**Visit note: small tethered inspection ROV with its hand reel**

The buyer is an integrator that equips a regional water company. Its crews inspect reservoirs, intake shafts and one sea outfall, where sending divers is slow and dear. It wants 60 sets a year and adds its own tools for each site.

**What it must do**
- Work at 100 m depth, in fresh or sea water with silt. Surface equipment must stand spray (IP65).
- Make headway in a 0.5 m/s stream with 25 m of tether lying across it, hover level, and move sideways.
- Run 45 minutes at inspection pace with lights and sonar on. The shafts have no power supply.
- Look 25° up and down.
- Carry a tool that weighs 0.5 kg in water, without losing its trim.
- Come up by itself if power fails. A stop at the reel must cut the drives.

**Handling**
- One person carries everything: 10 kg at most, vehicle and reel together.
- It goes through a 600 mm manhole on a line, and comes out by line or tether. Count on a snatch of three times its weight.
- Winding in the hanging vehicle must take no more than 60 N at the hand, and it must stay up when the hand lets go.
- A 12 mm test finger must not reach a propeller.

**Given parts**
- Scanning sonar: 56 mm across, 79 mm tall, four M3 threads on a 32 mm circle underneath, cable from its side, 12 to 48 V, 4 W, RS-485. It needs a clear view all round.
- Tether: 70 m, 4.2 mm thick, neutral in water, two signal pairs and an aramid core.

**Money and maker**
The aim is €4,000 to make a set, without the sonar. We are a small underwater-instrument workshop. Our powder printer takes nothing longer than 380 mm, and two fitters build everything in small batches.

---

## What the shaft and the stream ask

I plan for a 6.1 kg vehicle. It hangs with 60 N, so a snatch is 180 N. At 100 m the water presses with 1 MPa.

In a 0.5 m/s stream the tether drags 0.5 × 1000 × 1.2 × 0.0042 × 0.5² = 0.63 N/m, or 16 N over 25 m. A frontal area of about 0.035 m² adds 4 N. The vehicle therefore needs 20 N ahead.

## Main choices

| Question | Chosen | Alternative | Why it loses |
|---|---|---|---|
| What stays dry | One tube, lamps and sonar; the shell floods | Sealed shell | A flat 2.5 mm wall over 200 mm sees about 0.5 × 1 × (200/2.5)² = 3,200 MPa |
| Energy | Pack on board | Power down the tether | Its two pairs are taken by data and the stop loop |
| Vertical thrust | Two at the bow, one at the tail | Bow pair only | 14 N, 166 mm ahead of the centre of mass, pitches with 2.3 N m; the hull rights itself with only 1.0 N m |
| Thrusters | Flooded motor kits in our own nozzles | Six bought units | At an assumed €200 each they take 30% of the cost aim |
| Shell | Powder printed | Moulded | An assumed €60,000 of moulds over 180 sets is €333 a set, and the ducts would be extra pieces |

## A tube for 1 MPa

The pack is two cells wide, two high and two long: 38 × 38 × 136 mm. It hangs under a tray with the main board, computer and modem on top, in a 79 mm bore. The 6061 tube is 84 mm outside and 240 mm long.

- Hoop stress is 1 × 42/2.5 = 17 MPa. At the cradle flats, where 1.5 mm remains, it is 28 MPa, and the wall's shifted middle adds up to 42 × 0.5 × 6/1.5² = 56 MPa of bending.
- Buckling of a long tube with a full wall starts at 2E/(1−ν²) × (t/D)³ = 4.5 MPa. The flats are short but lower this locally, so every hull design needs a pressure test.
- Each cap has two O-rings of 3.5 mm cord in a 2.8 mm gland, squeezed 20%.

All wet leads enter through ten keyed sockets in the rear cap. A depth sensor and a relief valve fill the other two ports.

## Six propellers, four directions

Two stern thrusters drive and steer, drawing through scoops in the flanks. The bow pair and the tail thruster lift. One thruster under the belly moves the vehicle sideways.

Each motor turns a 58 mm propeller directly. At 400 rpm/V it gives 0.024 N m/A, so the 0.1 N m needed at 4,500 rpm takes 4.2 A, or about 4.5 A with losses. The controllers carry 20 A and are limited to 8 A, or about 0.18 N m after losses.

The shaft runs in water-lubricated plastic bushes, which removes six shaft seals. Ahead thrust of 16 N bears on a 9.5 mm bush flange at 16/58 = 0.3 MPa. The steel bell is coated, and drains and flushes through its floor.

I estimate 13 N ahead from each stern thruster behind its duct and guard, 26 N together.

## Seeing up and down

The camera pivots close to its lens, so it still looks through the small window at ±35°; its line of sight leaves the window 4 mm inside the rim. The toothed sector is cut back towards the pivot, or it would strike the front cap beyond 32°. Camera and cradle, about 20 g at 10 mm, need 0.002 N m. A 0.18 N m servo through 28:42 teeth gives 0.27 N m before losses, of which I count on 0.2 N m. It sits in the dry hull and needs no seal.

## Floating level, with or without a tool

Foam blocks fill the flanks. By calculation the vehicle displaces 0.07 kg more than it weighs, so it should rise unpowered.

Seven steel plates of 0.1 kg each, weighed in water, sit on two M5 studs between the skids. A 0.5 kg tool goes on the same studs and five plates come off. One or two extra plates trim it for sea water.

## Hung by the tail

Hung level, the vehicle is 539 × 214 mm. Its 580 mm diagonal leaves 10 mm a side in the manhole. I put the lifting eye near the tail instead: the vehicle hangs nose down and presents about 443 × 214 mm, a 490 mm diagonal.

The line then pulls 50° off the eye's post. At the foot that is 180 × sin 50° × 27.6 mm = 3.8 N m, which with the pull gives 145 MPa in the 6.5 mm neck if the post is slack. 6061-T6 yields at about 275 MPa and carries it, even if the round relief adds half. The post screws into the rear cap, and its head also holds down the deck beside the tether socket.

## A reel for one hand

Seventy metres fill a 70 mm core, 140 mm long, to about 130 mm. The hanging vehicle turns the drum with 60 × 0.065 = 3.9 N m. An 80 mm crank needs 49 N; a 60 mm one would need 65 N and miss the limit. A spring pin enters the flange at 78 mm radius and holds the load with 50 N.

A snatch on a full drum puts 180 × 65/78 = 150 N on the pin. That bends the pin with 35 MPa and presses the flange with 4 MPa over the pin's width. In its 13 mm hole the pin first touches on a line, and that dent has to be worked out. It acts 22 mm from the middle of the side plate, which makes 3.3 N m. The plate's thread alone would take that at about 18 MPa, and HDPE yields at about 25 MPa. A steel nut inside the plate makes both its faces share the load and roughly halves that.

A 2 m polyester strap with a cam buckle, rated for 2 kN and weighing 0.12 kg, comes loose with each reel. In use it goes round the top tie rod and a fixed point outside the shaft. A snatch at the rod's middle bends it with 180 × 0.18/4 = 8.1 N m, or 240 MPa, so the rods are turned from cold-drawn 316, which yields above 300 MPa.

HDPE side plates save about 0.7 kg against aluminium, most of what the mass limit leaves. Steel bushes through them let the tie rods clamp metal to metal.

## Power, stop and leads

With every thruster at a quarter of its thrust, they take 6 × 65 × 0.25^1.5 = 49 W. Lamps take 24 W, sonar and electronics 9 W. The 86 Wh pack lasts 63 minutes.

The main switch conducts only while the surface box drives current round the stop loop. A pressed button or a broken tether turns the vehicle off. A slip ring joins the drum to the box.

## Materials and processes at 60 sets

| Pieces | Material | Process | What it asks of the shape |
|---|---|---|---|
| Fairings, sterns, deck | PA12, painted | Powder printing | The 522 mm body is split; the fairings end at 378 mm in a bonded lap |
| Nozzles, propellers, guards, brackets, crank, surface box | PA12 | Powder printing | Brass inserts for most threads |
| Tube, caps, lamp bodies, motor bases | 6061, anodised | Turning, some milling, drilling | The seats at each end cut in one chucking |
| Rotor bells | 430, epoxy coated | Turning | Magnetic steel |
| Cradles, clamps | Acetal | Milling | Flat profiles |
| Skids | 6061, powder coated | Bent soft, then aged | Bends in one plane |
| Rails, tray, ballast bar; trim weights | 5052; 316 | Laser cutting | Flat blanks; two tabs bent up on the tray |
| Floats | Rigid PVC foam | Milling | Straight-sided slices |
| Reel plates, flanges; core | HDPE; PVC | Milling; turning | Sheet and thick tube |

Sonar, motor kits, controllers, battery, servo, slip ring, strap, connectors and fasteners are bought.

## Build and service

Thrusters, lamps, nose and electronics are built and tested as units. The closed hull takes its cradles and all but the stern floats, then drops into the belly after the thrusters. All leads plug in at the rear cap.

The cover comes off after the eye, four rail screws and ten seam screws. Its two leads have loops that let it rise 80 mm, so a hand can unplug them. The seam's slots all point at its middle and absorb printing scatter.

## Check

The model that follows doesn't yet have the reel's pawl that I ask for below; it holds up the release.

- **100 m:** to be tested; stresses above.
- **Silt and sea water:** to be tested; the wear of the thrusters' open bushes has to be worked out.
- **Surface IP65:** to be tested.
- **Stream:** to be tested. The 26 N are for still water; with a 2.8 m/s jet, 26 × (1 − 0.5/2.8) = 21 N remain against 20 N. If they fall short, the propellers need more pitch.
- **Level hover:** to be tested; about 22 N of lift, limited by the bow grilles.
- **Sideways:** to be tested. The thruster sits about 90 mm low, so the others must cancel its roll, and it is held to 10 N.
- **45 minutes:** 63 calculated; to be tested.
- **View 25°:** not yet sure, at the picture's middle. The camera turns 35° both ways, and under water the flat window bends its line of sight to 25.5° (sin 35°/1.33). A turn of 30° would give only 22°. The teeth's play, 0.4 mm at 21 mm radius, can take 1.1° of the turn and leave 24.8°, so the servo must be set to overrun by that much.
- **Sonar's view:** not clear aft. The scanning part starts 49 mm above the deck, and the eye ends at 13 mm, but the tether plug's boot reaches 48 mm, and the beam widens on its way there. The tether can cross the beam aft. The plug must lie flatter or the sonar stand higher, by how much depends on the beam's height.
- **0.5 kg tool:** met if the tool's weight sits over the studs, where the plates were.
- **Rises unpowered:** not shown. The calculated 0.7 N is 1% of the weight, and foam and hull shrink at depth. That loss has to be worked out, and each vehicle trimmed in water to keep more than it.
- **Stop at the reel:** met; it also turns off camera and lamps.
- **10 kg:** to be weighed with the pawl; 9.2 kg estimated without it.
- **Manhole:** met, about 490 mm of 600 mm.
- **Snatch:** the eye holds by calculation; deck, tether socket and tether clamp are to be tested. On a full drum it puts 150 N on the reel's pin. Pin and plate hold that by calculation; they and the flange are to be tested; the pawl asked for below must be sized and tested for the same snatch.
- **60 N at the crank:** met, 49 N on a full drum, once the flooded shell has drained. Until then the water in it adds to the pull. At 60 N the hand lifts only 14 N of it (60 × 80/65 − 60), so draining has to be tested, and the belly's slots enlarged if it is too slow.
- **Stays up when the hand lets go:** missed while winding: the pin is then drawn back, and only the hand and the drag screw hold the drum. Once the operator lets it into a hole, the pin holds the vehicle. The reel needs a sprung pawl that catches the flange by itself during winding and is lifted only to pay out. Its teeth, spring and lift have to be worked out, and so has the jerk when the drum runs back into it.
- **Test finger:** to be tested. The widest guard opening is 11 mm, but a finger's tapered tip enters it a little way, and at the stern the blades turn 16 mm inside the guard's outer face. From the scoops they lie 93 mm away, beyond an 80 mm finger.
- **€4,000:** not costed. Printing without moulds, our own thrusters and the hand reel serve it, but parts and hours must be priced before release.

Three more weaknesses remain open. The stern and bow outlet guards are sized against fingers and can admit the tether, and so can the stern scoops; only the exposed tail and belly thrusters have 4 mm gaps over their blades. The others need bars as close, and a new thrust estimate. Stern thrust falls to about 8 N each in reverse, too little to back against the stream; I have to ask the buyer whether turning round will do. The reel weighs about 3.1 kg, so the operator must steady it while winding. The vehicle can pull it into the shaft, so its strap must always be made fast to a fixed point outside; strap and rod are to be tested with the 180 N snatch. The pawl and the extra plates for sea water must fit in the 0.8 kg that the mass limit leaves.

design.py (build123d, millimetres) builds the pieces and their assembly, and ends with product, the parts list, where each made piece names the folder of its shop programs. Its other words: bodies: what moves as one, the first standing still; joins: how the copies of a body hold; joints: a tree, each at 0 in the pose drawn; holds_by: the pair that keeps a setting, or hand, or load; couples: gears, screws, belts and cables; cables: drawn only; order: each copy with the way it comes from, and how far; show: about six seconds of the product at work; beside: lies by the product; in_place: wound, tied or threaded where it sits; yearly: how many are made in a year; spec: the ratings, loads, sizes and flows of such a product; drives: what moves each axis; tools: tool points with their payload; balances: it walks, flies, swims or balances. Part 1 of 5:

FILE: design.py
import functools
import math
from bisect import bisect
from itertools import accumulate

from build123d import *

# Tethered inspection ROV with its hand reel. The nose lies at y = 0 and points to -y; port is +x.

SIDES = (1, -1)
UP, DOWN = (Align.CENTER, Align.CENTER, Align.MIN), (Align.CENTER, Align.CENTER, Align.MAX)
PX, NX, PY, NY, PZ, NZ = (1, 0, 0), (-1, 0, 0), (0, 1, 0), (0, -1, 0), (0, 0, 1), (0, 0, -1)
PITCH = {2: 0.4, 3: 0.5, 4: 0.7, 5: 0.8, 6: 1, 8: 1, 10: 1.5, 12: 1.5}  # coarse, but for the M8 x 1 of anchor post and hub socket, and the lock pin's M12 x 1.5
CLEAR = {2: 2.4, 3: 3.4, 4: 4.5, 5: 5.5, 6: 6.6}
INSERT_LENGTH = {3: 4}
GRIP = 4  # what an M3 x 8 screw clamps over its insert
PRINT_GAP = 0.3
TIE_W, TIE_T, TIE_HEAD = 2.5, 1, (3.6, 5, 4.7)  # cable ties

# Fairings
AXIS_Z = 140  # seam, hull, lamps and stern thrusters
WALL = 2.5
NOSE, NOSE_CORNER, SHELL_END = 50, 11, 462
SKIN = [(NOSE, 101, 45, 48), (100, 104, 47, 56), (160, 105, 47, 56), (230, 105, 47, 52), (300, 106, 46, 51), (400, 107, 43, 46), (SHELL_END, 104, 39, 40)]  # y, half width, above and below the seam
FLANK_LEAN, DUCT_T = 0.025, 1.8
# The body is longer than the printer's chamber, so each stern half is bonded on in a lap, filled and painted over
SPLICE_Y, SPLICE_L, SPLICE_LAP, SPLICE_WALL = 370, 8, (2, 2.2), 4.2
FULLNESS = {1: 8, -1: 5}  # of the upper and the lower section
LIP, LIP_H, LIP_SPANS = (1.35, 2.4), 2, [(56, 200), (418, 454)]  # lap of the seam, inward from the skin
SEAM_BOSSES = [(s * x, y) for x, y in [(41, 24), (92, 117), (93, 160), (62, 358), (22, 442)] for s in SIDES]
BOSS_D, SOCKET_D, SOCKET_DEPTH, WELL_D, FLOAT_COLLAR = 8, 11, 1.5, 6.6, 16
SEAM_SOCKET, SEAM_HOLE = 8.4, 3.6  # widths of the belly's slots for a spigot and its screw (ISO 273 coarse)
SEAM_TRAVEL, SEAM_HEAD_ROOM = 0.8, 10  # the slots' travel, and how far down the screws' wells have it too
PORT_D, LAMP_OPENING = 35, 41
GRILLE = (31, 96, 41.5, 52, 89, 3)  # front, back, inner edge at both (along the deck), outer edge, corner radius
GRILLE_PITCH, GRILLE_WEB, GRILLE_CELLS, GRILLE_LEAST = 6, 0.8, (11, 13), 5  # a honeycomb; cells that its edge cuts to under 5 mm2 stay shut
GRILLE_RIM, BOW_DUCT_TOP = 0.5, 173  # the duct's room round the outer cells
BOW_DUCT_WAIST, BOW_DUCT_WAIST_Z = (41, 101, 38, 42, 92, 18), 161.5  # it keeps behind the lamp up to here
OUTLET_GUARD = (9, 19, 1.2)  # centre, ring and its width under a bow thruster
SCOOP_Y, SCOOP_MOUTH, SCOOP_END, SCOOP_X, SCOOP_FLOOR, SCOOP_LIP = 208, 305, 400, 105.5, 89, 99
SCOOP_Z, FIN_Z = (128, 165), (145, 148)
FRAME_T, TRANSOM_T = 4, 8
NACELLE_R, NACELLE_TAIL_R, NACELLE_END = 38.5, 36.5, 522
STERN_GUARD_T, STERN_GUARD_RINGS, STERN_GUARD_SPOKES = 3, (22, 14, 6), (30, 90, 150)  # against fingers
LAMP_BRACKET, THRUSTER_BRACKET, BRACKET_SCREWS = (110, -13, -8.5), (94, 11.7, 8.7), 16  # height, reach and screws of the foot
WATER_SLOTS = [(0, 74, 4), (0, 250, 5), (0, 410, 5)]  # x, y and count in the belly, where it floods and drains
SLOT_L, SLOT_PITCH, SWAY_LEAD_SLOT = 44, 9, (24, 14)
AIR_VENTS, VENT_D = [(s * x, y) for x, y in [(68, 130), (72, 300)] for s in SIDES], 3

# Deck hump and what stands on it
DECK_BASE = [(41, 44), (55, 120), (77, 205), (66, 290), (33, 365), (0, 386)]
DECK_TOP = [(39, 73), (46, 135), (60, 205), (51, 282), (26, 340), (0, 356)]
LEDGE_Z, LEDGE_W, SKIRT_Z, DECK_Z = 180.5, 6, 185, 201
RAIL_X, RAIL_Y, RAIL_W, RAIL_T, RAIL_TIP_SCREW = 35, (76, 308), 9, 4, 84
SONAR_Y, SONAR_D, SONAR_RING_D, SONAR_H, SONAR_CASE_H, SONAR_RING_H, SONAR_PLUG_Z, SONAR_PCD = 98, 50, 56, 79, 45, 11, 35, 32
SONAR_CROWN = (34, 1)
FOOT_W, FOOT_L, FOOT_T, FOOT_AFT = 54, 68, 4, 9
GROMMET_Y, GROMMET_HOLE = 162, 7
DECK_SLOTS_Y, DECK_SLOT, DECK_SLOT_PITCH, DECK_SLOTS = 200, (38, 3), 7, 8
KEYHOLE_Y, KEYHOLE_D, KEYHOLE_SLOT, DECK_VENT_Y = 126, 22, 4.4, 325
ANCHOR_D, ANCHOR_H = 14, 13
ANCHOR_EYE, ANCHOR_SHANK, ANCHOR_STUD, ANCHOR_NECK = (8, 6.3), 11, 9, 6.5  # bore and height of the eye; the M8 x 1 stud has a round relief
ANCHOR_SEAT, ANCHOR_NOTCH = 39.7, 11.5  # the shank stands on a flat of the rear cap, this far over the hull's axis, in a notch of the tube
TAIL_PAD_Y, TAIL_PAD_T = 330, 6  # the deck is thick from the post to the tether's socket
SOCKET_AT, SOCKET_LEAN, SOCKET_BOSS, SOCKET_WALL = (0, 368, 201), 36, 23, 5
SOCKET_HEXAGON = (15, 3)  # under the deck
PLUG_LENGTH, BOOT_BEND, BOOT_R = 34, 36, 48

# Pressure hull, along y
TUBE_D, TUBE_BORE, TUBE_Y = 84, 79, (109, 349)
MOUTH_D, MOUTH_L, LEAD_IN, LAND_D = 80.6, 7.3, 2.2, 80.54  # the O-rings pass the screw holes unsqueezed
SPIGOT_D, SPIGOT_L, CAP_FLANGE, CUP_D, CUP_DEPTH = 78.94, 23, 6, 68, 14  # 79 H7/f7
GROOVE_D, GROOVE_W, GROOVES = 73.4, 4.6, (9, 15.6)  # for O-rings 73 x 3.5, from the tube's end
CAP_SCREW_IN, CAP_SCREW_ANGLES = 4.5, (50, 130, 210, 330)  # unevenly spaced, so that a cap fits one way only
PRY_W, PRY_FLOOR = 2, 38  # a slot for a screwdriver on either side of each cap's flange
HULL_FLAT, FLAT_PLAY = 1, 0.2  # the cradles lie in flats, which set the hull's roll and its place along y
SNOUT_D, SNOUT_BORE, SNOUT_Y, SNOUT_WALL, APERTURE, THROAT_D, WINDOW_LIP = 57, 52, 29, 3, 30, 38, 4
WINDOW_Y, WINDOW_D, WINDOW_FLANGE, WINDOW_FLANGE_T, WINDOW_SEAT = 3.5, 33.8, 41, 5, 19.5
BEZEL_D, BEZEL_LIP, BEZEL_THREAD, WINDOW_SEAL, WINDOW_GLAND = 48, 2.5, 44, 35, 1.55
FINE, RELIEF = 1, 2  # pitch of the bezel threads, and their run-out
PORT_RING, PORT_CENTRE = 28.5, 10.8  # 18.7 apart at least, which leaves room for a 12 mm socket spanner
PORT_LENGTH, PORT_GLAND = 15, 1.15
BARREL, BARREL_CATCH, HULL_PLUG = (9, 14), (8.3, 9, 10.5), (12, 7.3, 28)  # diameter, and heights over the rear cap, of the wet connectors
CRADLE_Y, CRADLE_T, CRADLE_FOOT_Z, CRADLE_KEEL_Z, CRADLE_HALF, CRADLE_FOOT_T = (160, 292), 16, 98, 92, 85, 16
CLAMP_X, CLAMP_HALF, CLAMP_EAR, CLAMP_BAND, CLAMP_GAP, PILLAR_Z, PILLAR_W = 53, 58.5, 10, 6, 1, 194, 10
KEEL_CABLE_X = 31

# Buoyancy and trim
# The vehicle weighs 6.1 kg and displaces 0.07 kg more, so it rises by itself. Its centre of mass lies at y = 242, 17 under that of buoyancy, and it floats level.
# Seven weights of 0.1 kg in water lie on the ballast bar. A tool goes on the same studs, and as many come off as it weighs, so the trim stays; one or two more go on for sea water.
FORE_FLOAT_T, FORE_FLOAT_X, FORE_FLOAT_KEEL, AFT_FLOAT_X = 28, 99, 15, 88
QUARTER_FLOAT_END, QUARTER_FLOAT_Z = 392, 98.5
FLOAT_ROD, FLOAT_ROD_L, FLOAT_GAP = (47, -29), 285, 0.3
STERN_FLOAT_Y, STERN_FLOAT_Z, STERN_FLOAT_H = (405, 457), 104, 56
TRIM_SIZE, TRIM_COUNT, TRIM_STUDS = (98, 50, 3), 7, 60
BALLAST_Y, BALLAST_W, BALLAST_T, BALLAST_SCREWS, BALLAST_THREAD = 288, 40, 8, 26, 12

# Skids
SKID_X, SKID_D, SKID_R, SKID_TOE, SKID_RAKE, SKID_TOP, SKID_TAIL = 69, 10, 20, 121, 16, 78, 12
SADDLE_W, SADDLE_H, SADDLE_BORE, SADDLE_SCREWS, SADDLE_SEAT, SLEEVE_D = 31, 10, 13.4, 21, 5, 14  # the undrilled legs lie in rubber sleeves, squeezed 15 %

# Thruster, about its own axis, the inlet toward +z
NOZZLE_D, NOZZLE_BORE, NOZZLE_EXIT, NOZZLE_Z = 66, 59.6, 62.6, (-34, 8)
HUB_D, HUB_H, ARM_T, PILOT_D, PILOT_H = 31.5, 7, 3, 14, 2
NOZZLE_FOOT, NOZZLE_FOOT_W, NOZZLE_FOOT_Z, NOZZLE_FOOT_PITCH = 36, 26, -11, 18
GUARD_BAR, GUARD_SPOKE, GUARD_PITCH, GUARD_Z = 1, 1.5, 5, (0.5, 4.5)  # the rings leave gaps of 4, less than the tether's diameter
GUARD_SPOKES, GUARD_RIM, GUARD_SCREW_R, GUARD_SCREW_ANGLE, GUARD_LUG_H = (0, 90), 2, 35, 35, 8
BASE_D, BASE_T, BASE_SCREW_R, BEARING_TUBE, BEARING_TUBE_END = 30, 5, 11, 7.97, -21
STATOR_D, STATOR_Z, MAGNET_BORE = 22, (-19, -7), 22.6
BELL_D, BELL_BORE, BELL_Z, BELL_FLOOR = 28, 26, (-26.5, -6), -22
FLUSH_D, FLUSH_R, FLUSH_ANGLES = 4, 9.5, (60, 120, 240, 300)  # through the bell's floor and the propeller's hub
SHAFT_D, SHAFT_L, SHAFT_SEAT = 4, 35, 3.98
BUSH_D, BUSH_L, BUSH_FLANGE, BUSH_T = 5.5, 4, 9.5, 0.75
COLLAR_D, COLLAR_H = 10, 5
PROP_D, PROP_PITCH, BLADES, BLADE_Z, BLADE_T, BLADE_TIP_R, PROP_WEB, PROP_SCREW_R = 58, 50, 3, (-22, -9), 2.4, 7, 2.5, 8
CONE_H, CONE_SEAT, CONE_SHOULDER, CONE_NECK_Z, CONE_KNOB = 15, 11, 24, (14.2, 19.2), 19
LEAD_D, LEAD_R, LEAD_HOLE, LEAD_TURN = 4.5, 10, 5, 33  # the lead runs straight past its tie, and has turned aside at this height
POT_D, POT_BORE, POT_Z, POT_SHEATH = 8, 6.4, (-3, 14), 9  # the sleeve in which the lead is potted, and how much of its sheath
WIRE_HOLE, WIRE_EXIT_R, WIRE_SLOPE = 4, 8, 60  # the three phase wires go in under the base, inside the magnets
BOW_AT, STERN_AT, SWAY_AT, TAIL_Z = (63, 76, 136), (68, 484), (-13, 164, 48), 135

# Lamp, about its own axis, z from the front
LAMP_X, LAMP_Y, LAMP_D, LAMP_L = 73, 6.5, 40, 31.5
LAMP_THREAD, LAMP_SHOULDER, LAMP_SEAT, LAMP_SEAL, LAMP_ROOM, LAMP_FLOOR = 36, 16, 6, 29, 26, 23
GLASS_D, GLASS_T, LAMP_LIP, LAMP_APERTURE = 33, 4, 1.5, 30
LAMP_SCREWS, LAMP_PORT, LAMP_WALL = [(9, 9), (-9, 9)], 9.8, 3
LAMP_LEAD_Y = 56  # where the lead turns inboard
LED_W, LED_T = 13.5, 1.6

# Inside the hull, heights from its axis
TRAY_Y, TRAY_W, TRAY_T, TRAY_Z, TRAY_BEND = (134, 315), 70, 2, 4, 2
TRAY_TABS, TRAY_TAB_TOP, TRAY_POSTS = (9, 19), 20.5, [(13.5, 15.5), (-13.5, 15.5)]
TRAY_SLOTS = [(0, 279, 11, 12), (20.5, 279, 20, 12), (-20.5, 279, 20, 12)]  # x, y, width, length
PACK_LEAD_D, PACK_LEAD_AT, PACK_LEAD_RISE = 3.2, (28.5, 155), 4.5  # the pack's two leads come up through the tray here, and run this far over the board
RUBBER_GROMMET_HOLE = 12  # hole in the panel
RUBBER_GROMMET_T = 2  # panel thickness
RUBBER_GROMMET_BORE = 8  # bore, for the cable
RUBBER_GROMMET_OD = 16  # flange diameter
RUBBER_GROMMET_F = 2  # flange thickness, each side
RUBBER_GROMMET_H = 6  # height over all
RUBBER_GROMMET_SKIN = 0  # skin that closes the bore at the outer face, 0 if open
TIE_BLOCK, TIE_BLOCK_Y, TIE_BRIDGE, TIE_TUNNEL = (8, 14), 172, 2.5, (3.5, 2)
PAD_T = 1
BATTERY, BATTERY_Y, STRAP_L, STRAP_WALL, STRAP_RING, STRAP_SCREW = (38, 136, 38), 136, 12, 2, 3, (28, 7)
BOARD, BOARD_Y, BOARD_HOLES, STANDOFF_H = (66, 76, 1.6), 218, [(29, 20), (-29, 20), (-29, -20), (11.5, -24)], 6
MODULE, MODULE_Y, MODULE_PITCH, MODULE_STACK = 40, 156.5, 33, 10
ESC, ESC_Y, ESC_PITCH, TAIL_ESC_X = (12.5, 27, 5), 298, 13, 2.5
ESC_SOCKET_PITCH, ESC_PEG_Y = 11.2, 33.4
PIVOT_Y, GEAR_MODULE, SECTOR_TEETH, PINION_TEETH, GEAR_X, TILT = 28, 1, 42, 28, (11.2, 15), 35  # the pivot lies by the lens, so that it looks out at full tilt
CAMERA_W, CAMERA_BACK, CAMERA_FRONT, LENS_D, LENS_TIP, CAMERA_SCREWS = 20, 15.5, 3.5, 12, 5.5, [(6.5, 6.5), (-6.5, -6.5)]
UPRIGHT_X, FRAME_FLOOR, FRAME_RING_T, FRAME_SCREW_R, FRAME_SCREW_ANGLES = (15.5, 18), (-17.5, -15.2), 3, 30, (30, 150, 270)
SERVO_CASE, SERVO_AXIS, SERVO_EARS, SERVO_HOLES, SERVO_TOP, SERVO_SPLINE = (22.8, 12.2, 22.7), 6.1, (32.3, 2.5), (-8.6, 19.2), 6.8, (4.8, 13.8)
PIVOT_BOSS, SERVO_WALL, COMPASS_AT = 7, 7.5, (-10.5, 103)
NOSE_SOCKET, NOSE_SOCKET_AT, NOSE_PLUG = (14, 8, 5.5), (9, 106), (12, 10, 3.5)

# Reel, y from the outer face of the crank's plate
REEL_AT, REEL_TURN = (254, 44, 0), -10
REEL_AXIS, PLATE_T, ROD_SPAN, ROD_D = 124, 10, 180, 7
ROD_BUSH_FLANGE, ROD_BUSH_T, ROD_SEAT = 14, 3, 1.5
ROD_AT = [(0, 227), (86, 9), (-86, 9)]
PLATE_OUTLINE = [(50, 12, 4), (50, 0, 2), (112, 0, 7), (42, 82, 110), (28, 245, 28)]  # x, z, corner radius
PLATE_HOLES = [(0, 179, 25), (25, 76, 22), (-25, 76, 22), (0, 35, 17), (53, 35, 17), (-53, 35, 17)]
EDGE_R = 2
FLANGE_D, FLANGE_T, FLANGE_Y = 190, 6, 24
FLANGE_RINGS = [(78, 13, 16, 5), (48.5, 23, 7, 34)]  # radius, hole, count, first angle
CORE_D, CORE_BORE, CORE_PCD, CORE_SCREWS = 70, 48, 59, 4
AXLE_D, AXLE_FLANGE_T, AXLE_BOSS, AXLE_PILOT_L = 19.9, 4, 30, 9
REEL_BUSH_D, REEL_BUSH_BORE, REEL_BUSH_FLANGE, REEL_BUSH_T, END_FLOAT = 26, 20.2, 33, 2, 1.2
CRANK_R, CRANK_HUB, CRANK_EYE, CRANK_L, CRANK_ARM_T, CRANK_GAP = 80, 32, 20, 33, 13, 1.5
CRANK_SEAT, CRANK_SQUARE, CRANK_SEAT_L = 16, 12, 22
GRIP_D, GRIP_L, GRIP_PLAY = 19, 50, 1
GRIP_PIN, GRIP_PIN_SEAT, GRIP_PIN_WEB = (8, 50, 11), 12, 3  # shoulder screw ISO 7379, sunk in the crank's eye
TETHER_D, COIL_D = 4.2, 130
CLEAT_W, CLEAT_T, CLEAT_ARC, CLEAT_ANGLE, CLEAT_IN = 22, 7, 56, 165, 16.5  # the tether's clamp on the core, from the far flange
CLEAT_GROOVE, CLEAT_GROOVES, CLEAT_SCREW_ANGLE = (4.6, 3.4), 13, 14  # both grooves squeeze the tether by a fifth
DRAG_R, DRAG_ANGLE = 89.5, -72
LOCK_HOLE, LOCK_THREAD, LOCK_STROKE = 11, 22, 9  # which of the flange's outer holes the lock pin faces
LOCK_NUT = (18, 6)  # across flats, height
BOX, BOX_R, BOX_RISE, LID_H, BOX_WALL = (120, 124, 42), 8, 4, 16, 3
BOX_SCREWS, RING_PCD, RING_ROTOR = [(x, y) for x in (26, -26) for y in (17, -17)], 36, 7.8
RING_SEAT, RING_SEAL = 6, 15
LID_WALL, LID_GRIP, BOX_CORNER = 7.2, 8, 2.6  # the rim passes inside the corner screws
GASKET, GASKET_T, GASKET_GROOVE, TONGUE, TONGUE_H = (1, 6), 5, 5.5, (1.4, 5.6), 2.1  # gasket and tongue lie between these insets from the outside
JACK_AT, STOP_AT, RADIO_AT, RADIO, RADIO_PITCH, CELL_AT = (36, 22), (0, 38), (0, -14), (64, 46), (56, 38), (0, -33)


# Places

def facing(point, way):
    """A place at point whose z looks along way."""
    return Plane(point, z_dir=way).location


def polar(r, angle):
    return r * math.cos(math.radians(angle)), r * math.sin(math.radians(angle))


def point(place, *at):
    return (place * Pos(*at)).position


def way(place, along=PZ):
    return point(place, *along) - place.position


FLIP = Rot(180, 0, 0)
INSIDE = Pos(0, 0, AXIS_Z)
HULL = INSIDE * Rot(-90, 0, 0)  # z runs aft, y down
THRUSTER_NAMES = ["port stern", "starboard stern", "port bow", "starboard bow", "sway", "tail"]
THRUSTERS = [
    *[Plane((s * STERN_AT[0], STERN_AT[1], AXIS_Z), x_dir=NZ, z_dir=NY).location for s in SIDES],
    *[Plane((s * BOW_AT[0], *BOW_AT[1:]), x_dir=PY, z_dir=PZ).location for s in SIDES],
    Plane(SWAY_AT, x_dir=PZ, z_dir=NX).location,
    Plane((0, SHELL_END + TRANSOM_T + NOZZLE_FOOT, TAIL_Z), x_dir=NY, z_dir=PZ).location,  # between the nacelles
]
NOZZLE_FOOT_HOLES = [facing((NOZZLE_FOOT, a * NOZZLE_FOOT_PITCH / 2, NOZZLE_FOOT_Z + b * NOZZLE_FOOT_PITCH / 2), PX) for a in SIDES for b in SIDES]
THRUSTER_SCREWS = [[t * hole * Pos(0, 0, GRIP) for hole in NOZZLE_FOOT_HOLES] for t in THRUSTERS]
BASE_HOLES = [Pos(0, s * BASE_SCREW_R) for s in SIDES]
LEAD_AT = Pos(LEAD_R, 0)
WIRE_WAY = facing((WIRE_EXIT_R + BASE_T / math.tan(math.radians(WIRE_SLOPE)), 0, 0), (polar(1, WIRE_SLOPE)[0], 0, polar(1, WIRE_SLOPE)[1]))
PROP_HOLES = [Pos(s * PROP_SCREW_R, 0) for s in SIDES]
FLUSH_HOLES = [Pos(*polar(FLUSH_R, a), BELL_FLOOR) for a in FLUSH_ANGLES]
GUARDED = THRUSTERS[4:]  # these two stand outside the fairing
GUARD_EARS = [Rot(0, 0, end + s * GUARD_SCREW_ANGLE) * Pos(GUARD_SCREW_R, 0) for end in (0, 180) for s in SIDES]
GUARD_HOLES = [ear * Pos(0, 0, NOZZLE_Z[0]) * FLIP for ear in GUARD_EARS]
COLLAR_Z = PILOT_H + BUSH_T
COLLAR_SCREW = facing((-COLLAR_D / 2, 0, COLLAR_H / 2), NX)
LAMPS = [Pos(s * LAMP_X, LAMP_Y) * HULL for s in SIDES]
LAMP_HOLES = [Pos(x, y, LAMP_L) for x, y in LAMP_SCREWS]
LAMP_BRACKETS = [Pos(s * LAMP_X, LAMP_Y + LAMP_L, LAMP_BRACKET[0]) for s in SIDES]
THRUSTER_BRACKETS = [Pos(s * BOW_AT[0], BOW_AT[1] + NOZZLE_FOOT, THRUSTER_BRACKET[0]) for s in SIDES]
BRACKET_BOSSES = [place * Pos(s * BRACKET_SCREWS / 2, foot[2]) for places, foot in ((LAMP_BRACKETS, LAMP_BRACKET), (THRUSTER_BRACKETS, THRUSTER_BRACKET)) for place in places for s in SIDES]
LAMP_GLAND = Pos(0, -LAMP_PORT, LAMP_L)
FRONT_FLOOR, REAR_FLOOR, REAR_FACE = TUBE_Y[0] + SPIGOT_L - CUP_DEPTH, TUBE_Y[1] - SPIGOT_L + CUP_DEPTH, TUBE_Y[1] + CAP_FLANGE
PORTS = {name: polar(PORT_RING, angle) for name, angle in zip(["sway", "port stern", "port bow", "port lamp", "tether", "sonar", "starboard lamp", "starboard bow", "starboard stern"], range(-90, 270, 40))}
PORTS |= {name: polar(PORT_CENTRE, angle) for name, angle in zip(["tail", "depth", "relief"], range(90, 360, 120))}
PORT_PLACES = {name: Pos(x, -h, REAR_FACE) for name, (x, h) in PORTS.items()}
LEAD_PORTS = [place for name, place in PORT_PLACES.items() if name not in ("relief", "depth")]
LOOP_Y = REAR_FACE + HULL_PLUG[2] + 16  # where the leads turn, behind their plugs
ANCHOR_Y = (REAR_FLOOR + REAR_FACE) / 2
ANCHOR_HOLE = Plane((0, -ANCHOR_SEAT, ANCHOR_Y), x_dir=PZ, z_dir=NY).location  # in the hull; x aft
POST_HOLES = [Pos(x, -h, REAR_FLOOR) * FLIP for x, h in TRAY_POSTS]
FRAME_HOLES = [Pos(*polar(FRAME_SCREW_R, -a), FRONT_FLOOR) for a in FRAME_SCREW_ANGLES]


def cap_holes(end, d):
    """The radial screws at the tube's front (0) or rear (1) end, on diameter d."""
    y = TUBE_Y[end] + SIDES[end] * CAP_SCREW_IN
    return [facing((*polar(d / 2, -a), y), (*polar(1, -a), 0)) for a in CAP_SCREW_ANGLES]


CRADLES = [Plane((0, y, AXIS_Z), x_dir=PX, z_dir=NY).location for y in CRADLE_Y]  # x across, y up
CLAMP_HOLES = [facing((s * CLAMP_X, -CLAMP_GAP / 2, 0), PY) for s in SIDES]
CLAMP_SCREWS = [place * hole * Pos(0, 0, CLAMP_GAP + CLAMP_EAR) for place in CRADLES for hole in CLAMP_HOLES]
SKID_HOLES = [facing((s * SKID_X + a * SADDLE_SCREWS / 2, CRADLE_FOOT_Z - AXIS_Z, 0), NY) for s in SIDES for a in SIDES]
SADDLES = [Pos(s * SKID_X, y, SKID_TOP) for s in SIDES for y in CRADLE_Y]
SADDLE_HOLES = [Pos(s * SADDLE_SCREWS / 2, 0, -SADDLE_SEAT) * FLIP for s in SIDES]
PILLAR_HOLES = [facing((s * RAIL_X, PILLAR_Z - AXIS_Z, 0), PY) for s in SIDES]
AFT_FLOAT_Y = CRADLE_Y[0] + CRADLE_T / 2 + 2 * FORE_FLOAT_T
AFT_FLOAT_T = CRADLE_Y[1] - CRADLE_T / 2 - AFT_FLOAT_Y
FORE_FLOAT_Y = [CRADLE_Y[0] - CRADLE_T / 2 - FORE_FLOAT_T / 2, AFT_FLOAT_Y - 1.5 * FORE_FLOAT_T, AFT_FLOAT_Y - FORE_FLOAT_T / 2]
QUARTER_FLOAT_Y = CRADLE_Y[1] + CRADLE_T / 2
FLOAT_ENDS = [facing((s * FLOAT_ROD[0], y, AXIS_Z + FLOAT_ROD[1]), out) for s in SIDES for y, out in ((FORE_FLOAT_Y[0] - FORE_FLOAT_T / 2, NY), (QUARTER_FLOAT_END, PY))]
BALLAST = Pos(0, BALLAST_Y, (SKID_D - BALLAST_T) / 2)
TRIM_HOLES = [Pos(s * TRIM_STUDS / 2, 0) for s in SIDES]
TRIM_TOP = BALLAST_T + TRIM_COUNT * TRIM_SIZE[2]
BALLAST_HOLES = [facing((s * (SKID_X - SKID_D / 2), BALLAST_Y + a * BALLAST_SCREWS / 2, SKID_D / 2), (s, 0, 0)) for s in SIDES for a in SIDES]
SEAM_PLACES = [Pos(x, y, AXIS_Z - SOCKET_DEPTH) * FLIP for x, y in SEAM_BOSSES]
SEAM_MIDDLE = Vector(0, (SEAM_BOSSES[0][1] + SEAM_BOSSES[-1][1]) / 2, AXIS_Z - SOCKET_DEPTH)
SEAM_SLOTS = [Plane(place.position, x_dir=place.position - SEAM_MIDDLE, z_dir=NZ) for place in SEAM_PLACES]  # all point at the middle, so halves that shrink unlike stay centred
SONAR = Pos(0, SONAR_Y, DECK_Z + FOOT_T)
SONAR_HOLES = [Pos(*polar(SONAR_PCD / 2, a)) for a in (45, 135, 225, 315)]
SOCKET = Pos(SOCKET_AT) * Rot(-SOCKET_LEAN, 0, 0)
TRAY_TOP, BOARD_Z = TRAY_Z + TRAY_T, TRAY_Z + STANDOFF_H
STRAPS = [Pos(0, BATTERY_Y - STRAP_WALL, TRAY_Z), Pos(0, BATTERY_Y + BATTERY[1] + STRAP_WALL, TRAY_Z) * Rot(0, 0, 180)]
STRAP_HOLES = [Pos(s * STRAP_SCREW[0], STRAP_SCREW[1]) for s in SIDES]
TIE_BLOCK_AT = Pos(PACK_LEAD_AT[0], TIE_BLOCK_Y, TRAY_TOP)
TIE_BLOCK_H = BOARD_Z + BOARD[2] + PACK_LEAD_RISE - PACK_LEAD_D / 2 - TRAY_TOP
TIE_BLOCK_HOLE, TIE_BLOCK_TIE = Pos(0, (TIE_BLOCK[1] - TIE_BLOCK[0]) / 2) * FLIP, Pos(0, -TIE_BLOCK[1] / 4, TIE_BLOCK_H) * Rot(90, 0, 0)
BOARD_POSTS = [(x, BOARD_Y + y) for x, y in BOARD_HOLES]
MODULE_POSTS = [(a * MODULE_PITCH / 2, MODULE_Y + b * MODULE_PITCH / 2) for a in SIDES for b in SIDES]
MODEM_Z = BOARD_Z + BOARD[2] + MODULE_STACK
ESC_AT = {name: (k * ESC_PITCH, TRAY_Z - ESC[2]) for k, name in enumerate(["starboard bow", "starboard stern", "sway", "port stern", "port bow"], -2)} | {"tail": (TAIL_ESC_X, TRAY_TOP)}
ESC_SOCKET_X = {name: (k - 2.5) * ESC_SOCKET_PITCH for k, name in enumerate(sorted(ESC_AT, key=ESC_AT.get))}
NOSE_SOCKET_PLACE = Pos(*NOSE_SOCKET_AT, FRAME_FLOOR[1])
NOSE_PLUG_PLACE = Pos(0, (NOSE_SOCKET[1] + 2) / 2, (NOSE_SOCKET[2] - NOSE_PLUG[2]) / 2)
SERVO_Y = PIVOT_Y + GEAR_MODULE * (SECTOR_TEETH + PINION_TEETH) / 2
PIVOT, SERVO = [Plane((0, y, 0), x_dir=PY, z_dir=PX).location for y in (PIVOT_Y, SERVO_Y)]  # x aft, y up, z to port
CAMERA_HOLES = [facing((CAMERA_BACK, y, z), PX) for y, z in CAMERA_SCREWS]
REEL = Pos(REEL_AT) * Rot(0, 0, REEL_TURN)
REEL_WIDTH = ROD_SPAN + 2 * PLATE_T
CORE_L = REEL_WIDTH - 2 * (FLANGE_Y + FLANGE_T)
PLATES = [REEL * Rot(90, 0, 0), REEL * Pos(0, REEL_WIDTH) * Rot(0, 0, 180) * Rot(90, 0, 0)]  # outer face at z = 0, y up
DRUM = [plate * Pos(0, REEL_AXIS, -FLANGE_Y) for plate in PLATES]  # outer faces of the flanges
CORE_PLACE = DRUM[0] * Pos(0, 0, -FLANGE_T)
CORE_HOLES = [Pos(*polar(CORE_PCD / 2, 45 + k * 360 / CORE_SCREWS)) for k in range(CORE_SCREWS)]
CLEAT = Pos(0, 0, CLEAT_IN - CORE_L) * Rot(0, 0, CLEAT_ANGLE)  # on the core
CLEAT_HOLES = [Rot(0, 0, s * CLEAT_SCREW_ANGLE) * facing((CORE_D / 2, 0, 0), PX) for s in SIDES]
CRANK = PLATES[0] * Pos(0, REEL_AXIS, CRANK_GAP)
CRANK_EYE_AT = Pos(0, -CRANK_R, CRANK_L)
BOX_PLACE = PLATES[1] * Pos(0, REEL_AXIS)
LID_PLACE = BOX_PLACE * Pos(0, BOX_RISE, BOX[2])
LID_HOLES = [(a * (BOX[0] / 2 - BOX_R), b * (BOX[1] / 2 - BOX_R)) for a in SIDES for b in SIDES]
RING_HOLES = [polar(RING_PCD / 2, a) for a in (90, 210, 330)]
RADIO_HOLES = [(RADIO_AT[0] + a * RADIO_PITCH[0] / 2, RADIO_AT[1] + b * RADIO_PITCH[1] / 2) for a in SIDES for b in SIDES]
RADIO_Z = LID_H - BOX_WALL - 5
JACK = facing((-JACK_AT[0], BOX_RISE + BOX[1] / 2, JACK_AT[1]), PY)
DRAG_AT = (polar(DRAG_R, DRAG_ANGLE)[0], REEL_AXIS + polar(DRAG_R, DRAG_ANGLE)[1])
FLANGE_HOLES = [(*polar(r, first + k * 360 / count), d) for r, d, count, first in FLANGE_RINGS for k in range(count)]
LOCK_AT = (FLANGE_HOLES[LOCK_HOLE][0], REEL_AXIS + FLANGE_HOLES[LOCK_HOLE][1])
LOCK = PLATES[1] * Pos(LOCK_AT)


# Sketches and tools that many pieces share

def profile(points):
    """A half section of (radius, z) points, to revolve about z."""
    with BuildSketch(Plane.XZ) as half:
        Polygon(*points, align=None)
    return half.sketch


def rounded_outline(corners):
    """A polygon of (x, y, corner radius)."""
    with BuildSketch() as outline:
        Polygon(*[c[:2] for c in corners], align=None)
        for x, y, r in corners:
            if r:
                fillet(outline.vertices().sort_by_distance((x, y, 0))[0], r)
    return outline.sketch


def mirrored(half):
    return [*half, *[(-x, *rest) for x, *rest in half[::-1]]]


def tap_drill_depth(d, depth):
    return depth + 3 * PITCH[d]


@functools.cache
def tapped(d, depth):
    """A blind tapped hole, down from z = 0, with the drill's run-out and point."""
    core, floor = (d - PITCH[d]) / 2, tap_drill_depth(d, depth)
    with BuildPart() as hole:
        revolve(profile([(0, 1), (d / 2, 1), (d / 2, -depth), (core, -depth), (core, 0.6 * core - floor), (0, -floor)]), Axis.Z)
    return hole.part


@functools.cache
def insert_hole(d):
    with BuildPart() as hole:
        Cylinder((d + 1) / 2, INSERT_LENGTH[d] + 1, align=DOWN)
    return hole.part


def guard_bars(rings, spokes, inner, outer):
    """Rings, from the outside in, on spokes that run both ways between two radii."""
    with BuildSketch() as bars:
        for r in rings:
            Circle(r + GUARD_BAR / 2)
            Circle(r - GUARD_BAR / 2, mode=Mode.SUBTRACT)
        for angle in spokes:
            with PolarLocations((inner + outer) / 2, 2, angle):
                Rectangle(outer - inner, GUARD_SPOKE)
    return bars.sketch


# The skin

def skin_rows(inset):
    """Evenly spaced rows of the skin, inset from it, with the round nose."""
    rows = [(y, half - inset, above - inset, below - inset) for y, half, above, below in SKIN]
    _, half, above, below = rows[0]
    nose = [(NOSE - (NOSE - inset) * math.cos(a), half - NOSE_CORNER * (1 - math.sin(a)), above * math.sin(a), below * math.sin(a)) for a in map(math.radians, range(3, 90, 7))]
    rows = nose + rows
    steps = [math.hypot(b[0] - a[0], b[2] - a[2]) for a, b in zip(rows, rows[1:])]
    rates = [[(v - u) / h for u, v in zip(a, b)] for a, b, h in zip(rows, rows[1:], steps)]
    slopes = [rates[0], *([2 * p * q / (p + q) if p * q > 0 else 0 for p, q in zip(a, b)] for a, b in zip(rates, rates[1:])), rates[-1]]
    out, count = [], 36
    for i in range(count):
        s, k = i * sum(steps) / (count - 1), 0
        while k < len(steps) - 1 and s > steps[k]:
            s, k = s - steps[k], k + 1
        t, h = s / steps[k], steps[k]
        out.append(tuple((1 + 2 * t) * (1 - t) ** 2 * a + t * (1 - t) ** 2 * h * p + t * t * (3 - 2 * t) * b + t * t * (t - 1) * h * q for a, b, p, q in zip(rows[k], rows[k + 1], slopes[k], slopes[k + 1])))
    return out


def half_section(y, half, high, side, past=0):
    """The upper (1) or lower (-1) half of a section across y; it reaches past the seam by past."""
    z, high, power, count = AXIS_Z - side * past, side * (high + past), 2 / FULLNESS[side], 28
    turns = [k * math.pi / 400 for k in range(401)]
    fine = [Vector(half * math.copysign(abs(math.cos(t)) ** power, math.cos(t)), y, z + high * (math.sin(t) ** power if 0 < k < 400 else 0)) for k, t in enumerate(turns)]
    fine = [Vector(p.X * (1 - FLANK_LEAN * abs(p.Z - z) / half), y, p.Z) for p in fine]
    run = [0, *accumulate((b - a).length for a, b in zip(fine, fine[1:]))]
    spots = [(bisect(run, s := run[-1] * k / count) - 1, s) for k in range(1, count)]
    points = [fine[0], *(fine[i] + (fine[i + 1] - fine[i]) * ((s - run[i]) / (run[i + 1] - run[i])) for i, s in spots), fine[-1]]
    ways = [Vector(-FLANK_LEAN, 0, sign * side) * min(run[-1] / count, 2 * abs(high)) for sign in SIDES]
    return Wire([Edge.make_spline(points, ways, parameters=list(range(count + 1)), scale=False), Edge.make_line(points[-1], points[0])])


@functools.cache
def skin(side, inset=0):
    """The solid half body on that side of the seam; with an inset, the room inside it."""
    return Solid.make_loft([half_section(y, half, above if side > 0 else below, side, bool(inset)) for y, half, above, below in skin_rows(inset)])


def seam_strip(span, outer, inner):
    """A strip along the port seam, between two insets from the skin."""
    edge = [(half, y) for y, half, *_ in skin_rows(0) if span[0] < y < span[1]]
    with BuildSketch() as strip:
        with BuildLine():
            a, b = Spline(*[(x - outer, y) for x, y in edge]), Spline(*[(x - inner, y) for x, y in edge])
            Line(a @ 0, b @ 0)
            Line(a @ 1, b @ 1)
        make_face()
    return strip.sketch


def deck_outline(half, z, grow=0):
    """The teardrop of the deck with its straight front edge, grown outward."""
    line = [Vector(x, y) for x, y in half + [(-x, y) for x, y in half[-2::-1]]]
    along = [(line[min(k + 1, len(line) - 1)] - line[max(k - 1, 0)]).normalized() for k in range(len(line))]
    points = [Vector(p.X + grow * t.Y, p.Y - grow * (1 if k in (0, len(line) - 1) else t.X), z) for k, (p, t) in enumerate(zip(line, along))]
    return Face(Wire([Edge.make_spline(points), Edge.make_line(points[-1], points[0])]))


def prism(hand, plan, z0, z1):
    with BuildPart() as block:
        with BuildSketch(Plane.XY.offset(z0)):
            Polygon(*[(hand * x, y) for x, y in plan], align=None)
        extrude(amount=z1 - z0)
    return block.part


def intake(plan, grow=0):
    """A level section of the way into the port bow thruster."""
    front, back, inner_front, inner_back, outer, r = plan
    corners = [(inner_front - grow, front - grow), (outer + grow, front - grow), (outer + grow, back + grow), (inner_back - grow, back + grow)]
    return rounded_outline([(x, y, r + grow) for x, y in corners])


def grille():
    """The cells of both intakes, in plan."""
    front, back, inner, _, outer, _ = GRILLE
    with BuildSketch() as cells:
        with Locations(((inner + outer) / 2, (front + back) / 2)):
            with HexLocations(GRILLE_PITCH / 2, *GRILLE_CELLS):
                RegularPolygon((GRILLE_PITCH - GRILLE_WEB) / 2, 6, major_radius=False)
        add(intake(GRILLE), mode=Mode.INTERSECT)
        mirror(about=Plane.YZ)
    return [cell for cell in cells.faces() if cell.area > GRILLE_LEAST]


FRAME_Y = SHELL_END - FRAME_T
FLOAT_BOSSES = SEAM_BOSSES[-2:]
BOW_OUTLETS = [Pos(s * BOW_AT[0], BOW_AT[1], BOW_AT[2] + NOZZLE_Z[0] - PRINT_GAP) * FLIP for s in SIDES]
BOW_DUCT_Z = BOW_AT[2] + NOZZLE_Z[1] + PRINT_GAP
LEAD_TURNS = [point(t * LEAD_AT, 0, 0, LEAD_TURN) for t in THRUSTERS]
BOW_LEAD = (36, 100, 170)  # from its turn the port bow lead makes for this point, under the deck's ledge
SWAY_SEAT = point(THRUSTERS[4], NOZZLE_FOOT, 0, NOZZLE_FOOT_Z)
SCOOP_OUT = SCOOP_X + 8
SCOOP_TROUGH = [(FORE_FLOAT_X + 0.7, SCOOP_Y - 5), (SCOOP_OUT, SCOOP_Y - 5), (SCOOP_OUT, SCOOP_MOUTH), (SCOOP_FLOOR - WALL, SCOOP_MOUTH), (FORE_FLOAT_X + 0.7, AFT_FLOAT_Y)]
SCOOP_FIN = [(SCOOP_FLOOR - 1, SCOOP_MOUTH - 1), (SCOOP_OUT, SCOOP_MOUTH - 1), (SCOOP_OUT, SCOOP_END + 5), (SCOOP_LIP, SCOOP_END + 5), (SCOOP_LIP, SCOOP_END - 20)]
SCOOP_RAMP = [(SCOOP_X, SCOOP_Y), (SCOOP_OUT, SCOOP_Y), (SCOOP_OUT, SCOOP_END), (SCOOP_LIP, SCOOP_END), (SCOOP_FLOOR, SCOOP_MOUTH + 1), (SCOOP_FLOOR, SCOOP_MOUTH - 1)]
STERN_DUCT_R = NOZZLE_BORE / 2 + 0.2
STERN_DUCT = [(SCOOP_MOUTH, SCOOP_FLOOR, SCOOP_Z, 1), (FRAME_Y, STERN_AT[0] - STERN_DUCT_R, (AXIS_Z - STERN_DUCT_R, AXIS_Z + STERN_DUCT_R), STERN_DUCT_R - 2)]  # y, inner wall, floor and roof, corner radius


def duct_wall_x(y):
    """The inboard face of the port stern duct's wall."""
    (y0, x0, *_), (y1, x1, *_) = STERN_DUCT
    return x0 + (x1 - x0) * (y - y0) / (y1 - y0) - DUCT_T


def stern_duct(hand, grow=0):
    """The way from a stern thruster forward and out through its scoop, 18 degrees off the thruster's axis"""
    with BuildPart() as duct:
        for y, x, (low, high), r in STERN_DUCT:
            with BuildSketch(Plane.XZ.offset(-y)):
                with Locations((hand * (x + SCOOP_OUT / 2), (low + high) / 2)):
                    RectangleRounded(SCOOP_OUT + 2 * grow, high - low + 2 * grow, r + grow)
        loft()
    return duct.part


def bow_duct(grow=0):
    """The way from the port bow thruster's mouth, over the lamp's back, up to its grille"""
    (x, y, _), r = BOW_AT, NOZZLE_D / 2 - DUCT_T
    mouth = (y - r, y + r, x - r, x - r, x + r, r - 1)
    with BuildPart() as duct:
        for z, plan, rim in ((BOW_DUCT_Z, mouth, 0), (BOW_DUCT_WAIST_Z, BOW_DUCT_WAIST, 0), (BOW_DUCT_TOP, GRILLE, GRILLE_RIM), (DECK_Z, GRILLE, GRILLE_RIM)):
            with BuildSketch(Plane.XY.offset(z)):
                add(intake(plan, rim + grow))
        loft(ruled=True)
    return duct.part


def fairing_outside(side):
    """The skin, with the deck's seat above and the wells and saddles below."""
    with BuildPart() as outside:
        add(skin(side))
        if side > 0:
            loft([deck_outline(DECK_BASE, LEDGE_Z, 0.4), deck_outline(DECK_BASE, LEDGE_Z + 10, 0.8)], mode=Mode.SUBTRACT)
        else:
            with Locations(*SADDLES):
                Box(SADDLE_W, CRADLE_T, CRADLE_FOOT_Z - SKID_TOP, align=UP)
                Cylinder(SADDLE_BORE / 2, CRADLE_T, rotation=(90, 0, 0), mode=Mode.SUBTRACT)
            with Locations(SWAY_SEAT):
                Box(NOZZLE_FOOT_W + 2, NOZZLE_FOOT_W + 2, 2, align=UP)
                Box(NOZZLE_FOOT_W + 1, NOZZLE_FOOT_W + 1, 2, align=DOWN, mode=Mode.SUBTRACT)
            with Locations(*[place * Pos(0, 0, GRIP) for place in SEAM_PLACES]):
                Cylinder(WELL_D / 2, 60, align=UP, mode=Mode.SUBTRACT)
    return outside.part


def splice_section(side, inset):
    """The half section at the aft end of the lap, inset from the skin."""
    y, rows = SPLICE_Y + SPLICE_L, skin_rows(inset)
    a, b = next(pair for pair in zip(rows, rows[1:]) if pair[1][0] > y)
    _, half, above, below = [u + (v - u) * (y - a[0]) / (b[0] - a[0]) for u, v in zip(a, b)]
    return Face(half_section(y, half, above if side > 0 else below, side, 2))


def splice_band(side):
    """Thickens the wall inward at the lap"""
    with BuildPart() as band:
        with Locations((0, SPLICE_Y + SPLICE_L / 2, AXIS_Z)):
            Box(2 * SCOOP_OUT, 2 * SPLICE_L, 140)
        extrude(splice_section(side, SPLICE_WALL), amount=2 * SPLICE_L, both=True, mode=Mode.SUBTRACT)
    return band.part


def shell(side):
    """What the upper and the belly fairing share: wall, end frame, scoops with their ducts, and the openings in the nose."""
    with BuildPart() as room:
        add(skin(side, WALL))
        with Locations((0, SHELL_END, AXIS_Z)):  # end frame
            Box(2 * SCOOP_OUT, 2 * FRAME_T, 120, mode=Mode.SUBTRACT)
        add(upper_inside() if side > 0 else belly_inside(), mode=Mode.SUBTRACT)
        add(splice_band(side), mode=Mode.SUBTRACT)
        for hand in SIDES:
            add(stern_duct(hand, DUCT_T) - stern_duct(hand), mode=Mode.SUBTRACT)
            add([prism(hand, SCOOP_TROUGH, SCOOP_Z[0] - WALL, SCOOP_Z[1] + WALL), prism(hand, SCOOP_FIN, *FIN_Z)], mode=Mode.SUBTRACT)
    with BuildPart() as half:
        add(fairing_outside(side))
        add(room.part, mode=Mode.SUBTRACT)
        add([prism(hand, SCOOP_RAMP, *z) for hand in SIDES for z in ((SCOOP_Z[0], FIN_Z[0]), (FIN_Z[1], SCOOP_Z[1]))], mode=Mode.SUBTRACT)
        with Locations(*[facing((s * LAMP_X, -1, AXIS_Z), PY) for s in SIDES]):
            Cylinder(LAMP_OPENING / 2, LAMP_Y + LAMP_L, align=UP, mode=Mode.SUBTRACT)
        with Locations(facing((0, -1, AXIS_Z), PY)):
            Cylinder(PORT_D / 2, 14, align=UP, mode=Mode.SUBTRACT)
        with Locations(*[facing((s * STERN_AT[0], SHELL_END + 1, AXIS_Z), PY) for s in SIDES]):
            Cylinder(NOZZLE_BORE / 2, FRAME_T + 1, align=DOWN, mode=Mode.SUBTRACT)
    return half.part


def lead_notch(width, reach, length):
    """A notch that is open at z = 0 and takes a lead along y at the height reach"""
    with BuildPart() as notch:
        with BuildSketch(Plane.XZ):
            SlotCenterToCenter(2 * reach, width, rotation=90)
        extrude(amount=length / 2, both=True)
    return notch.part


def transom(side):
    """Closes the body aft, and carries the nacelles with their guards."""
    _, half, above, below = SKIN[-1]
    high = above if side > 0 else below
    nozzle = STERN_AT[1] - NOZZLE_Z[1] - 1
    with BuildPart() as stern:
        add(Solid.make_loft([half_section(SHELL_END + y, half - inset, high - inset, side) for y, inset in ((0, 0), (TRANSOM_T - 3, 0), (TRANSOM_T - 1, 0.8), (TRANSOM_T, 2.5))], ruled=True))
        with BuildPart(mode=Mode.PRIVATE) as nacelle:
            with BuildSketch(Plane.XZ):
                with BuildLine():
                    wall = Spline((NACELLE_R - 3, SHELL_END + 3), (NACELLE_R, SHELL_END + 26), (NACELLE_TAIL_R, NACELLE_END))
                    Polyline(wall @ 1, (0, NACELLE_END), (0, SHELL_END + 3), wall @ 0)
                make_face()
            revolve(axis=Axis.Z, revolution_arc=180)
        with BuildPart(mode=Mode.PRIVATE) as guard:
            with BuildSketch(Plane.XY.offset(NACELLE_END)):
                add(guard_bars(STERN_GUARD_RINGS, STERN_GUARD_SPOKES, STERN_GUARD_RINGS[-1], NACELLE_TAIL_R - 1.5))
                Rectangle(2 * NACELLE_R, NACELLE_R, align=(Align.CENTER, Align.MIN), mode=Mode.INTERSECT)
            extrude(amount=-STERN_GUARD_T)
        with Locations(*[Pos(s * STERN_AT[0], 0) * HULL * Rot(0, 0, 90 + 90 * side) for s in SIDES]):
            add(nacelle.part)
            with Locations((0, 0, SHELL_END - 1)):
                Cylinder(NOZZLE_BORE / 2, 20, align=UP, mode=Mode.SUBTRACT)
            with Locations((0, 0, nozzle)):
                Cylinder(NOZZLE_D / 2 + PRINT_GAP, 50, align=UP, mode=Mode.SUBTRACT)
            add(guard.part)
        with Locations(THRUSTERS[5]):  # the tail thruster's way between the nacelles
            Cylinder(NOZZLE_D / 2 + PRINT_GAP, 100, mode=Mode.SUBTRACT)
    return stern.part


def lower_transom():
    with BuildPart() as stern:
        add(transom(-1))
        with Locations(*[point(t, NOZZLE_FOOT, 0, NOZZLE_FOOT_Z) for t in THRUSTERS[:2]]):  # seats of the thrusters
            with Locations((0, 0, -GRIP)):
                Box(NOZZLE_FOOT_W + 5, NOZZLE_FOOT_W + 5, GRIP + 2, align=UP)
            Box(NOZZLE_FOOT_W + 1, NOZZLE_FOOT_W + 1, 12, align=UP, mode=Mode.SUBTRACT)
        with Locations(*[Pos(s * STERN_AT[0], 0) * HULL * Pos(0, 0, STERN_AT[1] - NOZZLE_Z[1]) for s in SIDES]):
            Cylinder(NOZZLE_D / 2 + PRINT_GAP, NOZZLE_Z[1] - NOZZLE_Z[0], align=UP, mode=Mode.SUBTRACT)
        with Locations((0, FRAME_Y, AXIS_Z)):  # shuts the upper stern's notch under the tail thruster's lead
            Box(LEAD_HOLE + 1 - 2 * PRINT_GAP, FRAME_T + TRANSOM_T - 1, LEAD_TURNS[5].Z - LEAD_D / 2 - AXIS_Z, align=(Align.CENTER, Align.MIN, Align.MIN))
    return stern.part

def upper_inside():
    """Bosses, the stern floats' collars, the deck's ledge and the ducts over the bow thrusters"""
    with BuildPart() as inside:
        with Locations(*[(x, y, AXIS_Z - 2) for x, y in SEAM_BOSSES]):
            Cylinder(BOSS_D / 2, 60, align=UP)
        with Locations(*[(x, y, STERN_FLOAT_Z + STERN_FLOAT_H) for x, y in FLOAT_BOSSES]):
            Cone(FLOAT_COLLAR / 2, BOSS_D / 2 - 1, FLOAT_COLLAR / 2, align=UP)
        loft([deck_outline(DECK_BASE, LEDGE_Z - WALL, WALL), deck_outline(DECK_BASE, LEDGE_Z + 10, WALL + 0.5)])
        with BuildPart():
            add(bow_duct(DUCT_T) - bow_duct())
            run = Vector(BOW_LEAD) - LEAD_TURNS[2]
            with Locations(Pos(*BOW_LEAD[:2], AXIS_Z) * Rot(0, 0, math.degrees(math.atan2(-run.X, run.Y)))):  # motor lead
                add(lead_notch(LEAD_HOLE + 1, BOW_LEAD[2] - AXIS_Z, 44), mode=Mode.SUBTRACT)
            with Locations((LAMP_X, LAMP_Y + LAMP_L + 6, AXIS_Z)):  # lamp penetrator
                add(lead_notch(13, LAMP_PORT, 16), mode=Mode.SUBTRACT)
            with Locations(Pos(BOW_AT[0] - 22, LAMP_LEAD_Y, AXIS_Z) * Rot(0, 0, 90)):  # lamp lead
                add(lead_notch(LEAD_HOLE, LAMP_PORT + 1.5, 20), mode=Mode.SUBTRACT)
            mirror(about=Plane.YZ)
    return inside.part


def belly_inside():
    """Bosses, the saddles' feet, the stern floats' collars, and the ducts under the bow thrusters"""
    with BuildPart() as inside:
        with Locations(*[(x, y, AXIS_Z + 2) for x, y in SEAM_BOSSES]):
            Cylinder(SOCKET_D / 2, 65, align=DOWN)
        with Locations(*SADDLES):
            Box(SADDLE_W, CRADLE_T, CRADLE_FOOT_Z - SKID_TOP, align=UP)
        with Locations(*[(x, y, STERN_FLOAT_Z) for x, y in FLOAT_BOSSES]):
            Cylinder(FLOAT_COLLAR / 2, 10, align=DOWN)
        with Locations(*BOW_OUTLETS):
            Cylinder(NOZZLE_BORE / 2 + DUCT_T + 0.5, 25, align=UP)
            Cylinder(NOZZLE_BORE / 2 + 0.5, 25, align=UP, mode=Mode.SUBTRACT)
        with Locations(*BRACKET_BOSSES):
            Cylinder(BOSS_D / 2, 20, align=DOWN)
            add(insert_hole(3), mode=Mode.SUBTRACT)
        with Locations(SWAY_SEAT + Vector(0, 0, GRIP)):
            Box(NOZZLE_FOOT_W + 4, NOZZLE_FOOT_W + 4, 10, align=DOWN)
    return inside.part


def lap(outer, inner, height):
    """The strips along both sides of the seam that make its lap."""
    with BuildPart() as strips:
        for span in LIP_SPANS:
            extrude(Pos(0, 0, AXIS_Z - 1) * seam_strip(span, outer, inner), amount=height + 1, dir=PZ)
        mirror(about=Plane.YZ)
    return strips.part


def seam_slot():
    """Room for a spigot of the upper half, its screw and the screw's head, slotted along x against the printer's scatter"""
    with BuildPart() as slot:
        for width, start, depth in ((SEAM_SOCKET, 0, -2 * SOCKET_DEPTH), (SEAM_HOLE, 0, GRIP), (WELL_D, GRIP, SEAM_HEAD_ROOM)):
            with BuildSketch(Plane.XY.offset(start)):
                SlotCenterToCenter(SEAM_TRAVEL, width)
            extrude(amount=depth)
    return slot.part


@functools.cache
def upper_body():
    with BuildPart() as fairing:
        add(shell(1))
        add(transom(1))
        extrude(deck_outline(DECK_BASE, LEDGE_Z - 5, -LEDGE_W), amount=10, dir=PZ, mode=Mode.SUBTRACT)
        add(lap(LIP[0] - 0.25, WALL + 0.5, LIP_H + PRINT_GAP), mode=Mode.SUBTRACT)
        with Locations(*SEAM_PLACES):
            Cylinder(BOSS_D / 2 - 0.1, SOCKET_DEPTH + 0.5, align=DOWN)
            add(insert_hole(3), mode=Mode.SUBTRACT)
        extrude([Pos(0, 0, BOW_DUCT_TOP) * cell for cell in grille()], amount=DECK_Z - BOW_DUCT_TOP, dir=PZ, mode=Mode.SUBTRACT)  # intakes of the bow thrusters
        with Locations(*[(x, y, AXIS_Z + 25) for x, y in AIR_VENTS]):
            Cylinder(VENT_D / 2, 30, align=UP, mode=Mode.SUBTRACT)
        with Locations((0, SHELL_END, AXIS_Z)):  # the tail thruster's lead
            add(lead_notch(LEAD_HOLE + 1, LEAD_TURNS[5].Z - AXIS_Z, 2 * TRANSOM_T + 2), mode=Mode.SUBTRACT)
    return fairing.part


@functools.cache
def lower_body():
    with BuildPart() as belly:
        add(shell(-1))
        add(lower_transom())
        add(lap(*LIP, LIP_H))
        with Locations(*SEAM_SLOTS):
            add(seam_slot(), mode=Mode.SUBTRACT)
        with Locations(*[saddle * hole for saddle in SADDLES for hole in SADDLE_HOLES]):
            Cylinder(CLEAR[4] / 2, SADDLE_SEAT + CRADLE_FOOT_Z - SKID_TOP, align=DOWN, mode=Mode.SUBTRACT)
        with Locations(*[Pos(s * duct_wall_x(LOOP_Y), LOOP_Y, AXIS_Z) * Rot(0, 0, 90) for s in SIDES]):  # the stern thrusters' leads
            add(lead_notch(LEAD_HOLE + 2, LEAD_R + 3, 16), mode=Mode.SUBTRACT)
        with Locations(*THRUSTER_SCREWS[0], *THRUSTER_SCREWS[1], *THRUSTER_SCREWS[4], *THRUSTER_SCREWS[5]):
            Cylinder(CLEAR[3] / 2, 2 * GRIP + 1, mode=Mode.SUBTRACT)
        with Locations(*THRUSTER_SCREWS[5]):
            Cylinder(WELL_D / 2, TRANSOM_T + FRAME_T, align=UP, mode=Mode.SUBTRACT)
        with BuildSketch(*[Plane(duct * Pos(0, 0, -3)) for duct in BOW_OUTLETS]):  # outlets of the bow thrusters, with their guards
            centre, ring, bar = OUTLET_GUARD
            for outer, inner in ((NOZZLE_BORE / 2 - 0.5, ring + bar / 2), (ring - bar / 2, centre)):
                Circle(outer)
                Circle(inner, mode=Mode.SUBTRACT)
            with PolarLocations(NOZZLE_BORE / 4, 3, 90):
                Rectangle(NOZZLE_BORE / 2 + 4, 4, mode=Mode.SUBTRACT)
        extrude(amount=25, mode=Mode.SUBTRACT)
        with Locations(*[duct * FLIP * Pos(0, 0, PRINT_GAP / 2) for duct in BOW_OUTLETS]):
            Cone(NOZZLE_EXIT / 2 + PRINT_GAP, NOZZLE_D / 2 + PRINT_GAP, 8, align=UP, mode=Mode.SUBTRACT)
        with BuildSketch(Plane.XY.offset(AXIS_Z - 26)):  # flooding slots, and the way for the sway thruster's plug
            for x, y, count in WATER_SLOTS:
                with Locations((x, y)):
                    with GridLocations(0, SLOT_PITCH, 1, count):
                        SlotOverall(SLOT_L, SLOT_PITCH / 2)
            with Locations((LEAD_TURNS[4].X + 1, SWAY_AT[1] + SWAY_LEAD_SLOT[0] / 4)):
                SlotOverall(*SWAY_LEAD_SLOT, rotation=90)
        extrude(amount=-40, mode=Mode.SUBTRACT)
    return belly.part


def splice(side, inset):
    """All that lies aft of the lap, and its tongue under the skin."""
    behind = (Align.CENTER, Align.MIN, Align.CENTER)
    with BuildPart() as aft:
        with Locations((0, SPLICE_Y + SPLICE_L, AXIS_Z)):
            Box(2 * SCOOP_OUT, NACELLE_END - SPLICE_Y, 140, align=behind)
        extrude(splice_section(side, inset), amount=SPLICE_L, dir=NY)
        if side > 0:
            with Locations((0, SPLICE_Y, sum(FIN_Z) / 2)):  # the scoops' fins butt
                Box(2 * SCOOP_OUT, SPLICE_L + 1, 8, align=behind)
    return aft.part


def spliced(side, inset, mode):
    with BuildPart() as piece:
        add(upper_body() if side > 0 else lower_body())
        add(splice(side, inset), mode=mode)
    return piece.part


def make_upper_fairing():
    return spliced(1, SPLICE_LAP[0], Mode.SUBTRACT)


def make_belly_fairing():
    return spliced(-1, SPLICE_LAP[0], Mode.SUBTRACT)


def make_upper_stern():
    return spliced(1, SPLICE_LAP[1], Mode.INTERSECT)
